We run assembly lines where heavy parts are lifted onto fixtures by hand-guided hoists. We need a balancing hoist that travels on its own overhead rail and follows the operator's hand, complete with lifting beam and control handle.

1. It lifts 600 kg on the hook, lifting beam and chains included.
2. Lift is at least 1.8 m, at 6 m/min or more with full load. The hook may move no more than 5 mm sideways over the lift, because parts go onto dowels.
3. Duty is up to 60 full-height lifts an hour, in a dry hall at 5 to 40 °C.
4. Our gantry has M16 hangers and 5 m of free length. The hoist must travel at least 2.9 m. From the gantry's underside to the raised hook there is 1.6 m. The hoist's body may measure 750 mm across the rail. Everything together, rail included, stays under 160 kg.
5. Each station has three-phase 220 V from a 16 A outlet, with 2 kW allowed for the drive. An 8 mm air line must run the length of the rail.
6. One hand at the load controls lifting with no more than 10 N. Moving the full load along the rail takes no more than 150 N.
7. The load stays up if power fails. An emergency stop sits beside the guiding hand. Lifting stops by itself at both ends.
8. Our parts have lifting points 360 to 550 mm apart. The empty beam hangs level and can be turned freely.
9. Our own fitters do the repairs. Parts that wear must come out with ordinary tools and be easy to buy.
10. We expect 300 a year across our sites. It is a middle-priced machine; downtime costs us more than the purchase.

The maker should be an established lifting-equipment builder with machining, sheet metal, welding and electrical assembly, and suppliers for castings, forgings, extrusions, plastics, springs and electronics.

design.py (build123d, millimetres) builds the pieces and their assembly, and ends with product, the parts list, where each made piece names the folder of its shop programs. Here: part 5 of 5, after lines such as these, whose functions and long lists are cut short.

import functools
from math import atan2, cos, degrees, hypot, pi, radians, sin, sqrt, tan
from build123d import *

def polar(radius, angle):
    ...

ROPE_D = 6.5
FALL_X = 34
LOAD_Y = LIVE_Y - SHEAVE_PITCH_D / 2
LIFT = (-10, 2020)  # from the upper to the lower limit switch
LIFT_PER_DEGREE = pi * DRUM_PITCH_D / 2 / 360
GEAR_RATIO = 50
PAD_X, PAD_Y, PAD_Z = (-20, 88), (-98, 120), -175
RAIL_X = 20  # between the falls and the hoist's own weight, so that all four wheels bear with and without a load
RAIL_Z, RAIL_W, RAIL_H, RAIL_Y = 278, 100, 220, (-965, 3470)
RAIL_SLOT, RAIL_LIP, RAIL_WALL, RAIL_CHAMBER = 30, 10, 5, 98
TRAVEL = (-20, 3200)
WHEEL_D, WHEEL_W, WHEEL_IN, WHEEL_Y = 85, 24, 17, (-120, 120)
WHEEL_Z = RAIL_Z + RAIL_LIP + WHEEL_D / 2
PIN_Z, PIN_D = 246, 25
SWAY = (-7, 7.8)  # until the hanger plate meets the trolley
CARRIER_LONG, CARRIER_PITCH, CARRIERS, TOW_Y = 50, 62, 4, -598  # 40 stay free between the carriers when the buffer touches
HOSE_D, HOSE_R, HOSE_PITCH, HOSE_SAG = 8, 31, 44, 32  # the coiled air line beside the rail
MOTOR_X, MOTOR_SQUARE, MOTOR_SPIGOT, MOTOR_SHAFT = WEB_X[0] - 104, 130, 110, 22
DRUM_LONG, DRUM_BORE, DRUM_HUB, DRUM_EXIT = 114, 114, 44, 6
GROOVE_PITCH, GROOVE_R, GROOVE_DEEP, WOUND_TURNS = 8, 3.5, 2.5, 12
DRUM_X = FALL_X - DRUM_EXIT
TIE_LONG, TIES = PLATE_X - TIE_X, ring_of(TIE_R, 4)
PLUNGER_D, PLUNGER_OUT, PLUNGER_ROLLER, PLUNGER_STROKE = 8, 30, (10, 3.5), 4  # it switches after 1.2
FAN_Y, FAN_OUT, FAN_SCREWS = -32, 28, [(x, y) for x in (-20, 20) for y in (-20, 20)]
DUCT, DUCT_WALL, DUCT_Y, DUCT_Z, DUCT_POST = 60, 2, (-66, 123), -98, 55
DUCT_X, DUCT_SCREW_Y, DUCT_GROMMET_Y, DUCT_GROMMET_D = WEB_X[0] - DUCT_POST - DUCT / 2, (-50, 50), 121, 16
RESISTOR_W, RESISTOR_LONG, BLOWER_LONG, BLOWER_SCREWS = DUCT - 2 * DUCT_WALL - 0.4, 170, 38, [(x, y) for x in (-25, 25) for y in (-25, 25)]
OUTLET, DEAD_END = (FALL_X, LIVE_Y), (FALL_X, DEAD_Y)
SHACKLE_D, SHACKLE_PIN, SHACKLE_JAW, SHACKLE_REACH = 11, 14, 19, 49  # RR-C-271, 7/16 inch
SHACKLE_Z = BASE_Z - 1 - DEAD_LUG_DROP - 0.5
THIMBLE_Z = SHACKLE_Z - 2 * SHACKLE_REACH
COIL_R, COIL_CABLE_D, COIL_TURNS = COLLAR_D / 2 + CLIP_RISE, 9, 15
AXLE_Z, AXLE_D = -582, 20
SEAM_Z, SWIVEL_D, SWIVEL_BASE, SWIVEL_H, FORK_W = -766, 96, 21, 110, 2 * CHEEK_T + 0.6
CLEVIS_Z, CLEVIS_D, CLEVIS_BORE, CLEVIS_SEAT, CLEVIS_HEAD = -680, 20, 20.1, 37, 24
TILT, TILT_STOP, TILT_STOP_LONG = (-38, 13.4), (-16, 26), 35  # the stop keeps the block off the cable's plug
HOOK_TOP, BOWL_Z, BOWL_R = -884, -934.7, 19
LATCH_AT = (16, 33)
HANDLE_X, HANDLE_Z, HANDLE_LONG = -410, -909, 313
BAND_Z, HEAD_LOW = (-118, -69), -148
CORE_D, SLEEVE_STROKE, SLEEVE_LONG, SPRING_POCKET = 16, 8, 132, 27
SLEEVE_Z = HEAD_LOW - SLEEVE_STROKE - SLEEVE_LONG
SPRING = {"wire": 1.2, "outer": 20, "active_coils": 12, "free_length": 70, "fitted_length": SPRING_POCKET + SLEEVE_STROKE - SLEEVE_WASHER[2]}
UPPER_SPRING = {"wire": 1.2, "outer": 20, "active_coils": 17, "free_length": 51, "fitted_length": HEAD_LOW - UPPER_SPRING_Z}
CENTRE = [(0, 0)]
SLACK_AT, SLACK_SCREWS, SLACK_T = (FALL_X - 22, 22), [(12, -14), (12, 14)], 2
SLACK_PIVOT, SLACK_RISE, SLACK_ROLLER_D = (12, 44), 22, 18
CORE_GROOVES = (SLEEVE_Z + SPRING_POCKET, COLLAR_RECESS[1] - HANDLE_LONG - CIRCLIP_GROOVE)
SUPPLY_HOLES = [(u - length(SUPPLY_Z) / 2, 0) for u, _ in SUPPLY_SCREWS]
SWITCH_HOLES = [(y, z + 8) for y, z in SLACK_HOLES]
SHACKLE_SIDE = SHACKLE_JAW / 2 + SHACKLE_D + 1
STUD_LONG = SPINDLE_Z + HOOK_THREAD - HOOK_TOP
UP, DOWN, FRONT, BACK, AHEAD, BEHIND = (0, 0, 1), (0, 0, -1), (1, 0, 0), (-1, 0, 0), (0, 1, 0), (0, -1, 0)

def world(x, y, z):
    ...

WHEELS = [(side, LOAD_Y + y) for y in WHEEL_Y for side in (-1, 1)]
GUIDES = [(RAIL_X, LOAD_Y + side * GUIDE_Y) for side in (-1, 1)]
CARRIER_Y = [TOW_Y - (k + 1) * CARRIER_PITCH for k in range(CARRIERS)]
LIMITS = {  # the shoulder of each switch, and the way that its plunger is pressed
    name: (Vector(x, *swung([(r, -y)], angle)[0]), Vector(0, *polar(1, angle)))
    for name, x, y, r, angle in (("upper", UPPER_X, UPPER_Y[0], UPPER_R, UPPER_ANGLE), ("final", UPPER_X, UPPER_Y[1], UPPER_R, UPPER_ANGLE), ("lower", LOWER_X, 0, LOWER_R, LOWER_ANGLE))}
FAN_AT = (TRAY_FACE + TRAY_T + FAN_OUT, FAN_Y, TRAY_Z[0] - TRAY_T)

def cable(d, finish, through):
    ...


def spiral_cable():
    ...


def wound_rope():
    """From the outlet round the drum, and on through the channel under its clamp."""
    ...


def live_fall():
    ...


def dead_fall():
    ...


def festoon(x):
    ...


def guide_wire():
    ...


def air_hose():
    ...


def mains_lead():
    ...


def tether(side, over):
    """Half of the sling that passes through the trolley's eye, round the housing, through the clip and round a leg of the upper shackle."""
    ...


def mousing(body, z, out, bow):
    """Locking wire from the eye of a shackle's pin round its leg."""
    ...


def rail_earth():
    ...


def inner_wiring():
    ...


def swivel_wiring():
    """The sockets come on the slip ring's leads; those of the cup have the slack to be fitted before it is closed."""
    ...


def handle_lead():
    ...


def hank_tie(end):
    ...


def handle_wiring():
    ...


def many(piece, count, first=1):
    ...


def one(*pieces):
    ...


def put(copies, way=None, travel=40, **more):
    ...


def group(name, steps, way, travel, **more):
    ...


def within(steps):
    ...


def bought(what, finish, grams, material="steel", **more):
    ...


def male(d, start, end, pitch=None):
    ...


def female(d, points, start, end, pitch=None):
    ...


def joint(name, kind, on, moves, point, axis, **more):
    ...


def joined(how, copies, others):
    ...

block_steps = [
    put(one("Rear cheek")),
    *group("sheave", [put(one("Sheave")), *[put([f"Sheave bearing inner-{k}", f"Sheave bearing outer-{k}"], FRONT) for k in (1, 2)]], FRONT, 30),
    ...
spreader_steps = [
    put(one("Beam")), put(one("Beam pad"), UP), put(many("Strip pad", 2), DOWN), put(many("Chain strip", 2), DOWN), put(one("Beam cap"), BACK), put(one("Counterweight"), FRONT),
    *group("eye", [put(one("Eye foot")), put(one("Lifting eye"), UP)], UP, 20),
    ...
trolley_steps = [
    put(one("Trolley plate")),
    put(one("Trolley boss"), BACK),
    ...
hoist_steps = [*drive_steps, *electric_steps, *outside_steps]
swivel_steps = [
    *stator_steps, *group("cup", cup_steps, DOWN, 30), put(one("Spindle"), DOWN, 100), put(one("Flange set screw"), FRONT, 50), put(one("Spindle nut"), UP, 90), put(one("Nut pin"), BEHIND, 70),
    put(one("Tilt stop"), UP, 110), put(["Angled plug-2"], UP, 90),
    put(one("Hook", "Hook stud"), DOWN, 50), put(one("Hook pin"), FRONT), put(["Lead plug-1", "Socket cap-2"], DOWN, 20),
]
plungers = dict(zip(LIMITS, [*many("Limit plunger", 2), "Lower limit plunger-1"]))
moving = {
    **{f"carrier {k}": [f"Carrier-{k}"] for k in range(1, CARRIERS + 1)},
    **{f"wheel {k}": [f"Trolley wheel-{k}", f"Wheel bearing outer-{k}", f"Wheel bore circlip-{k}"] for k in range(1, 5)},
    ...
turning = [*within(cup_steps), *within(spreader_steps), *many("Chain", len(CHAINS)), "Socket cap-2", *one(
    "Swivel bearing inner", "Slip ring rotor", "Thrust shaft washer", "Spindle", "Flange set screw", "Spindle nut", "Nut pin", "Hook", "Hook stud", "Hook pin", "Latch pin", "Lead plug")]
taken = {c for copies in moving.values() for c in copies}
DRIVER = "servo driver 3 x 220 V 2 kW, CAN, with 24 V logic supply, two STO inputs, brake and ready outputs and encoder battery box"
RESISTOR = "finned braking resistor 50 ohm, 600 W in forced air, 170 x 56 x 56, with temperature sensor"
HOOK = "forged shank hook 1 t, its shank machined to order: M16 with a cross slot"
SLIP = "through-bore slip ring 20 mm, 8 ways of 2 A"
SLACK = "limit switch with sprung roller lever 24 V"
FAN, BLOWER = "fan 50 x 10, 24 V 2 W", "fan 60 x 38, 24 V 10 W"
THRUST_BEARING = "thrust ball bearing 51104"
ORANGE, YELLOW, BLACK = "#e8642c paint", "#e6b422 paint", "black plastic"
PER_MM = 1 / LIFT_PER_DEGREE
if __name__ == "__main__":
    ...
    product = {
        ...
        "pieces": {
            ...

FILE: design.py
            "Servo driver": bought(DRIVER, "dark grey plastic", 1400, "aluminium"),
            "Encoder battery": bought(DRIVER, BLACK, 25, "ABS"),
            "Power supply": bought("switching power supply 220 V to 24 V 100 W", "aluminium", 340, "aluminium", threads=female(3, SUPPLY_HOLES, 0, 5)),
            "Braking resistor": bought(RESISTOR, "aluminium", 780, "aluminium", threads=female(3, BLOWER_SCREWS, DUCT_Y[0], DUCT_Y[0] + 10)),
            "Resistor sensor": bought(RESISTOR, "white paint", 4, "aluminium"),
            "Fan frame": bought(FAN, BLACK, 12, "PBT-GF30", threads=female(3, FAN_SCREWS, 0, 10)),  # its holes are plain until the screws form their threads
            "Fan wheel": bought(FAN, BLACK, 8, "PBT-GF30"),
            "Duct fan frame": bought(BLOWER, BLACK, 85, "PBT-GF30"),
            "Duct fan wheel": bought(BLOWER, BLACK, 40, "PBT-GF30"),
            "Service button": bought("push button switch 12 mm, 24 V", "stainless steel", 8, threads=male(12, 0, -12, 1)),  # the first latches, and the one that lowers has two poles
            "Menu button": bought("push button switch 12 mm, 24 V, black", BLACK, 8, threads=male(12, 0, -12, 1)),
            "Stop button": bought("latching emergency stop switch 16 mm, two normally closed contacts, 24 V 3 A", "red plastic", 22, "PA6", threads=male(16, 0, -14, 1)),
            "Display": bought("panel OLED display 1.3 inch, 3.3 V, with adhesive gasket", "#15303a plastic", 10, "PC"),
            "Sleeve sensor": bought("linear Hall displacement sensor M8 x 1, 5 V", "nickel", 7, "brass", threads=male(8, 0, 20, 1)),
            "Hand sensor": bought("infrared reflex sensor M8 x 1, 5 V", "nickel", 7, "brass", threads=male(8, 0, 20, 1)),
            "Sleeve magnet": bought("ring magnet 40 x 28 x 3", "nickel", 14),
            "DIN rail": bought("top-hat rail 35 x 7.5, 210 long", "zinc steel", 75),
            "Breaker": bought("circuit breaker (fuse) 3 poles, C16, with rail clip", "light grey plastic", 330, "PA6"),
            "Supply fuse": bought("fuse holder 2 poles, 250 V, T 2 A, with rail clip", "light grey plastic", 70, "PA6"),
            "Contactor": bought("contactor 3 poles 16 A with mirror contact, coil 24 V 3 W, with rail clip", "light grey plastic", 230, "PA6"),
            "Earth lug": bought("toothed earth ring terminal M5", "tin", 0.5, "copper"),
            "Load cell": bought("through-hole load cell 500 kg, 2 mV/V", "stainless steel", 190),
            "Slack switch": bought(SLACK, "blue plastic", 60, "zinc", threads=female(4, SWITCH_HOLES, 0, 10)),
            "Slack lever": bought(SLACK, "steel", 12),
            "M12 socket": bought("panel socket M12 x 1, 8 pins, A-coded", "nickel", 14, "brass", threads=[*male(12, 0, -11, 1), *male(12, 5, 12, 1)]),
            "Swivel socket": bought("rear-mounting panel socket M12 x 1, 8 pins, A-coded", "nickel", 16, "brass", threads=male(12, -2, 12, 1)),
            "Angled plug": bought("angled plug M12 x 1, 8 pins, A-coded", BLACK, 16, "PA6", threads=female(12, CENTRE, 5.5, 12, 1)),
            "Lead plug": bought("straight plug M12 x 1, 8 pins, A-coded", BLACK, 15, "PA6", threads=female(12, CENTRE, 5.5, 12, 1)),
            "Socket cap": bought("dust cap M12 x 1", BLACK, 3, "PA6", threads=female(12, CENTRE, 5.5, 12, 1)),
            "Coil clip": bought("P-clip for 9 mm cable", BLACK, 1, "PA6"),
            "Shackle": bought("forged dee shackle 1.5 t", "zinc steel", 160, threads=[{"male": False, "d": SHACKLE_PIN, "pitch": 2, "from": [SHACKLE_D + 1 - SHACKLE_SIDE, 0, 0], "to": [-SHACKLE_SIDE, 0, 0]}]),
            "Shackle pin": bought("screw pin of a dee shackle 1.5 t", "#b8323c paint", 65, threads=male(SHACKLE_PIN, SHACKLE_D + 2 - 2 * SHACKLE_SIDE, -2 * SHACKLE_SIDE - 1, 2)),
            "Rope eye": bought("thimble and swaged ferrule for 6.5 mm rope", "stainless steel", 70),
            "Tether clip": bought("wire rope clip DIN 741", "zinc steel", 25),
            "Thrust housing washer": bought(THRUST_BEARING, "steel", 20),
            "Thrust shaft washer": bought(THRUST_BEARING, "steel", 18),
            "Slip ring stator": bought(SLIP, BLACK, 50, "aluminium"),
            "Slip ring rotor": bought(SLIP, "brass", 30, "brass"),
            "Hook": bought(HOOK, "#d2403a paint", 400),
            "Hook stud": bought(HOOK, "steel", 100, threads=male(16, STUD_LONG, 12)),
            "Hook latch": bought("sprung safety latch for a 1 t hook", "zinc steel", 8),
            "Chain": bought("sling chain 7 mm with connecting link", "zinc steel", 280),
            "Beam bumper": bought("polyurethane foam end cap for 80 mm square bar", "#efe8d6 plastic", 40, "foam"),
        },
        "bodies": {
            "rail": one("Rail"),
            "trolley": [c for c in within(trolley_steps) if c not in taken],
            "hoist": [c for c in [*within(hoist_steps), *one("Hanger pin", "Hanger circlip", "Tether clip")] if c not in taken],
            "block": [c for c in within(block_steps) if c not in taken],
            "fork": [c for c in [*within(swivel_steps), *one("Clevis pin", "Clevis circlip")] if c not in turning],
            "hook": [c for c in turning if c not in taken],
            **moving,
        },
        "joins": [
            *joined("weld", many("Hanger lug", 2), one("Hanger plate")),  # MAG fillets, as all welds here
            ["Trolley boss-1", "Trolley plate-1", "weld"],
            *joined("weld", [*one("Beam pad", "Beam cap", "Counterweight"), *many("Strip pad", 2)], one("Beam")),
            *joined("weld", many("Chain strip", 2), many("Strip pad", 2)),
            ["Lifting eye-1", "Eye foot-1", "weld"],
            *joined("press", many("Trolley axle", 2), one("Trolley plate")),
            *joined("press", many("Wheel bearing outer", 4), many("Trolley wheel", 4)),
            *joined("press", [*many("Drive rod", 3), "Pilot bearing outer-1"], one("Drive disc")),
            *joined("press", many("Drum bush", 6), one("Drum")),
            *joined("press", many("Sleeve ball bush", 2), one("Handle sleeve")),
            *joined("press", many("Sheave bearing outer", 2), one("Sheave")),
            *joined("press", [*many("Tray nut", 4), *many("Board post", 6), "Earth nut-1"], one("Tray")),
            *joined("press", one("Tail bearing outer", "Output dowel", "Dead end dowel", "Outlet bush", "Swivel bearing outer", "Hook pin", "Nut pin", "Latch pin", "Sleeve magnet"),
                    one("Tail disc", "Reducer output", "Dead end lug", "Outlet collar", "Swivel body", "Spindle", "Spindle", "Hook", "Handle sleeve")),
            ["Mains plug-1", "Mains socket-1", "press"],  # held by its contacts and the catch on the socket's lid
            *joined("clamp", one("Breaker", "Supply fuse", "Contactor"), one("DIN rail")),
            ["Hanger circlip-1", "Hanger pin-1", "snap"],
            *joined("snap", many("Axle circlip", 2), many("Trolley axle", 2)),
            *joined("snap", many("Wheel circlip", 4), [f"Trolley axle-{k}" for k in (1, 1, 2, 2)]),
            *joined("glue", one("Nameplate", "Display", "Beam bumper", "Edge trim"), one("Front cover", "Handle band", "Counterweight", "Tray")),
            *joined("glue", many("Wire saddle", 4), one("Housing")),
            ["Lifting eye-1", "Hook-1", "linked"],
            *joined("linked", many("Chain", 8), [f"Chain strip-{1 + k // 4}" for k in range(8)]),
        ],
        "joints": [
            joint("travel", "slide", "rail", "trolley", (RAIL_X, LOAD_Y, WHEEL_Z), AHEAD, range=TRAVEL),
            *[joint(f"carrier {k + 1}", "slide", "rail", f"carrier {k + 1}", (RAIL_X, y, WHEEL_Z), AHEAD, range=[end * (CARRIERS - k) / (CARRIERS + 1) for end in TRAVEL]) for k, y in enumerate(CARRIER_Y)],
            *[joint(f"wheel {k}", "hinge", "trolley", f"wheel {k}", (RAIL_X + side * (WHEEL_IN + WHEEL_W / 2), y, WHEEL_Z), BACK) for k, (side, y) in enumerate(WHEELS, 1)],
            *[joint(f"guide {k}", "hinge", "trolley", f"guide {k}", (*p, RAIL_Z + RAIL_LIP / 2), UP) for k, p in enumerate(GUIDES, 1)],
            joint("sway", "hinge", "trolley", "hoist", (FALL_X, LOAD_Y, PIN_Z), FRONT, range=SWAY, holds_by="load"),
            joint("shackle 1", "hinge", "hoist", "shackle 1", (*DEAD_END, SHACKLE_Z), FRONT, slack=True),
            joint("shackle 2", "hinge", "shackle 1", "shackle 2", (*DEAD_END, SHACKLE_Z - SHACKLE_REACH - SHACKLE_D / 2), FRONT, slack=True),
            joint("thimble", "hinge", "shackle 2", "thimble", (*DEAD_END, THIMBLE_Z), AHEAD, slack=True),
            joint("drum", "hinge", "hoist", "cage", (FALL_X, 0, 0), BACK, range=[end * PER_MM for end in LIFT]),
            joint("rotor", "hinge", "hoist", "rotor", (MOTOR_X, 0, 0), BACK),
            joint("traverse", "slide", "cage", "drum", (DRUM_X + DRUM_HUB, 0, 0), BACK, range=[end * PER_MM * GROOVE_PITCH / 360 for end in LIFT]),
            *[joint(f"keeper {k}", "hinge", "hoist", f"keeper {k}", (FALL_X, *p), FRONT) for k, p in enumerate(TIES, 1)],
            joint("fan", "hinge", "hoist", "fan", FAN_AT, UP),
            joint("duct fan", "hinge", "hoist", "duct fan", (DUCT_X, DUCT_Y[0], DUCT_Z), AHEAD),
            *[joint(f"{name} plunger", "slide", "hoist", f"{name} plunger", shoulder, way, range=[0, PLUNGER_STROKE], holds_by="load") for name, (shoulder, way) in LIMITS.items()],
            joint("slack lever", "hinge", "hoist", "slack lever", (SLACK_AT[0] + 16, SLACK_AT[1] + SLACK_PIVOT[0], PAD_Z + SLACK_PIVOT[1]), BACK, range=[0, 25], holds_by="load"),
            joint("lift", "cord", "hoist", "block", (*OUTLET, 0), DOWN, range=LIFT),
            joint("sheave", "hinge", "block", "sheave", (FALL_X, LOAD_Y, AXLE_Z), BACK),  # an idler: the rope turns it 0.57 times as fast as the drum
            joint("tilt", "hinge", "block", "fork", (FALL_X, LOAD_Y, CLEVIS_Z), FRONT, range=TILT, holds_by="load"),
            joint("swivel", "hinge", "fork", "hook", (FALL_X, LOAD_Y, SEAM_Z), UP),
            joint("latch", "hinge", "hook", "latch", (FALL_X, LOAD_Y + LATCH_AT[0], BOWL_Z + LATCH_AT[1]), BACK, range=[0, 50], holds_by="hand"),  # its own spring shuts it
            joint("sleeve", "slide", "hook", "sleeve", (FALL_X + HANDLE_X, LOAD_Y, HANDLE_Z + SLEEVE_Z + SLEEVE_LONG / 2), UP, range=[-SLEEVE_STROKE, SLEEVE_STROKE]),
            joint("sleeve washer", "slide", "hook", "sleeve washer", (FALL_X + HANDLE_X, LOAD_Y, HANDLE_Z + CORE_GROOVES[0]), UP, range=[-SLEEVE_STROKE, 0]),
        ],
        "stops": [
            *[{"joint": "travel", "at": end, "between": [f"Buffer-{k}", f"Stop sleeve-{k}"]} for k, end in enumerate(TRAVEL, 1)],
            {"joint": "tilt", "at": TILT[1], "between": ["Tilt stop-1", "Rear cheek-1"]},
            *[{"joint": "sway", "at": end, "between": ["Hanger plate-1", "Trolley plate-1"]} for end in SWAY],
            {"joint": "sleeve", "at": -SLEEVE_STROKE, "between": ["Handle sleeve-1", "Handle collar-1"]},
            {"joint": "sleeve", "at": SLEEVE_STROKE, "between": ["Handle sleeve-1", "Handle bottom-1"]},
            {"joint": "sleeve washer", "at": 0, "between": ["Sleeve washer-1", "Core circlip-1"]},
        ],
        "followers": [
            *[{"joint": f"{name} plunger", "between": [plungers[name], cam], "toward": -1} for name, cam in zip(LIMITS, one("Rope clamp", "Rope clamp", "Drum"))],
            {"joint": "sleeve washer", "between": one("Sleeve washer", "Handle sleeve"), "toward": 1},
        ],
        "couples": [
            {"follows": "rotor", "drive": "drum", "ratio": GEAR_RATIO, "between": one("Reducer input", "Reducer output"), "unit": True},
            {"follows": "traverse", "drive": "drum", "ratio": GROOVE_PITCH / 360, "between": one("Ball nut", "Ball screw"), "unit": True},
            {"follows": "lift", "drive": "drum", "ratio": LIFT_PER_DEGREE, "drum": "Drum-1"},
            # The festoon's loops open one after another, not all evenly
            *[{"follows": f"carrier {k + 1}", "drive": "travel", "ratio": (CARRIERS - k) / (CARRIERS + 1), "cable": True} for k in range(CARRIERS)],
        ],
        "springs": [
            {"copy": copy, "from": ["hook", world(FALL_X + HANDLE_X, LOAD_Y, HANDLE_Z + z)], "to": [body, world(FALL_X + HANDLE_X, LOAD_Y, HANDLE_Z + z + long)]}
            for copy, body, z, long in (("Upper spring-1", "sleeve", HEAD_LOW, -UPPER_SPRING["fitted_length"]), ("Sleeve spring-1", "sleeve washer", SLEEVE_Z - SLEEVE_STROKE, SPRING["fitted_length"]))
        ],
        # 9.55 N m x 50 x 0.9 is 430 N m; the reducer's rating limits it. 221 degrees a second lift the hook 7.5 m a minute.
        "drives": [{"joint": "drum", "by": one("Motor stator", "Motor rotor"), "rated": 330, "peak": 600, "speed": 221, "brake": True}],
        "tools": [{"on": "Hook-1", "at": world(FALL_X, LOAD_Y, BOWL_Z - BOWL_R), "payload_kg": 600}],
        # Rails
        #   3 x 220 V, 15 A: festoon, plug, round lead, gland, C16 breaker. From its load side: the contactor and servo driver; and two phases, through two 2 A fuses, to the supply.
        #   Earth: a screw of its own on the rail, the housing and the tray. Driver and supply are bolted to the bare tray; the motor's and the resistor's cables have an earth core.
        #   24 V, 4.2 A: from the supply to the control board (3.5 A fuse): brake 0.8 A, driver's logic 0.5 A, fans 0.1 and 0.42 A, contactor 0.13 A, relays 0.07 A;
        #     behind a 1 A fuse, handle 0.1 A and spare socket 0.5 A.
        #   5 V and 3.3 V, 0.2 A: regulators on each board.
        # Loads and inputs
        #   Motor, 10 A and 30 A peak: servo driver, orange cable. Encoder: servo driver, green cable. Braking resistor, 610 W while 600 kg sink: servo driver, white cable.
        #   Brake, contactor, both fans: the control board's power transistors, by the leads from the plugs brake, contactor, fan and blower.
        #   The brake opens only while the stop relays, the relay on the driver's brake output and its transistor are all on; a 33 V clamp lets it close fast.
        #   Load cell, working limit switches, slack switch, resistor sensor, service buttons: the plugs cell, upper, lower, slack, heat and service.
        #   Servo driver: logic supply, both STO inputs, brake and ready outputs and CAN on the plug driver.
        #   Handle: 24 V, CAN and two stop loops from the plug coil, by spiral cable, slip ring and straight lead. Display, menu buttons, sleeve sensor, hand sensor: the handle board.
        #   Stop button: each contact holds one force-guided relay, and the final limit switch lies in the first loop (plug final). In series the relays feed STO, contactor and brake;
        #     once dropped they stay so until a menu button resets them. No two plugs of a board are alike.
        "cables": [
            *[cable(ROPE_D, "stainless steel", stretch) for stretch in (wound_rope(), live_fall(), dead_fall())],  # one rope, from its anchor to its eye
            cable(COIL_CABLE_D, "black rubber", spiral_cable()),
            cable(5, "black rubber", handle_lead()),
            *[cable(1.2, "white plastic", hank_tie(end)) for end in (-1, 1)],
            cable(10, "black rubber", mains_lead()),
            *[cable(6, "#8c8a90 plastic", festoon(RAIL_X + x)) for x in (-9, -3, 3, 9)],  # the four cores of the flat cable
            cable(HOSE_D, "#c8452e plastic", air_hose()),
            cable(3, "stainless steel", guide_wire()),
            # The tether is one endless sling, closed by a swaged sleeve
            cable(4, "stainless steel", tether(1, [(-10, -166, 232), (-24, -172, 168), (-42, -168, 79), (-58, -166, -11), (-50, -163, -88)])),
            cable(4, "stainless steel", tether(-1, [(-44, -158, 226), (-120, -164, 200), (-180, -161, 133), (-152, -161, 35), (-110, -162, -66)])),
            cable(1, "stainless steel", mousing("shackle 1", SHACKLE_Z, BACK, DOWN)),
            cable(1, "stainless steel", mousing("shackle 2", THIMBLE_Z, AHEAD, UP)),
            rail_earth(),
            *inner_wiring(),
            *swivel_wiring(),
            *handle_wiring(),
        ],
        "order": [
            put(one("Rail")),
            *group("trolley", trolley_steps, BEHIND, 1240),
            *[put([copy], BEHIND, 370) for copy in [*many("Carrier", CARRIERS), "End clamp-1"]],
            put(many("End clamp screw", 2), DOWN, 20),
            put(["Earth lug-4"], DOWN), put(["Earth screw-4"], DOWN),
            put(["Stop sleeve-1"], BEHIND, 760), put(["Stop sleeve-2"], AHEAD, 50), put(many("Stop bolt", 2), FRONT, 130), put(many("Stop nut", 2), BACK),
            put(["Rail cap-1"], BEHIND), put(many("Rail cap screw", 4), BEHIND), put(["Rail cap-2"], AHEAD), put(many("Rail cap screw", 4, 5), AHEAD),
            *[put([f"Hose coupling-{k}", f"Wire terminal-{k}"], way) for k, way in ((1, AHEAD), (2, BEHIND))],
            *[put([f"Coupling nut-{k}", f"Terminal nut-{k}"], way) for k, way in ((1, BEHIND), (2, AHEAD))],
            *group("hoist", hoist_steps, DOWN, 80),
            put(one("Hanger pin"), path=[[-53, 0, 0], [0, -220, 0]]),
            put(one("Hanger circlip"), path=[[7, 0, 0], [0, -30, 0], [0, -200, 0]]),
            put(one("Tether clip"), BEHIND, 80),
            *group("block", [*block_steps, *group("swivel", swivel_steps, DOWN, 60), put(one("Clevis pin"), FRONT, 90), put(one("Clevis circlip"), BACK)], DOWN, 100),
            *group("spreader", spreader_steps, (0, *polar(1, 40)), 45, turn={"at": world(FALL_X, LOAD_Y, BOWL_Z), "axis": FRONT, "angle": 130}),
            put(one("Hook latch"), path=[[0, 0, 2], [0, 40, 12]]),  # it comes on the hook, and is held open for the spreader
            put(one("Latch pin"), FRONT),
            put(many("Chain", 8), in_place="opened"),
        ],
        "show": [
            {"move": {"sleeve": -SLEEVE_STROKE}, "seconds": 0.3},
            {"move": {"drum": 450 * PER_MM, "swivel": 90}, "seconds": 3.6},
            {"move": {"sleeve": SLEEVE_STROKE}, "seconds": 0.3},
            {"move": {"drum": 0, "travel": 900, "swivel": 180}, "seconds": 3.6},
            {"move": {"sleeve": 0}, "seconds": 0.3},
        ],
        "carries": [{"on": ["Hook-1"], "newtons": 5890}, {"on": many("Chain strip", 2), "newtons": 5890}],
        "stands": False,
        "mounted": ["Rail-1"],
        "spec": {
            "grams": 128000,
            "volts": 220,
            "watts": 2000,
            "mates": [["Spindle-1", "M16"]],
        },
    }
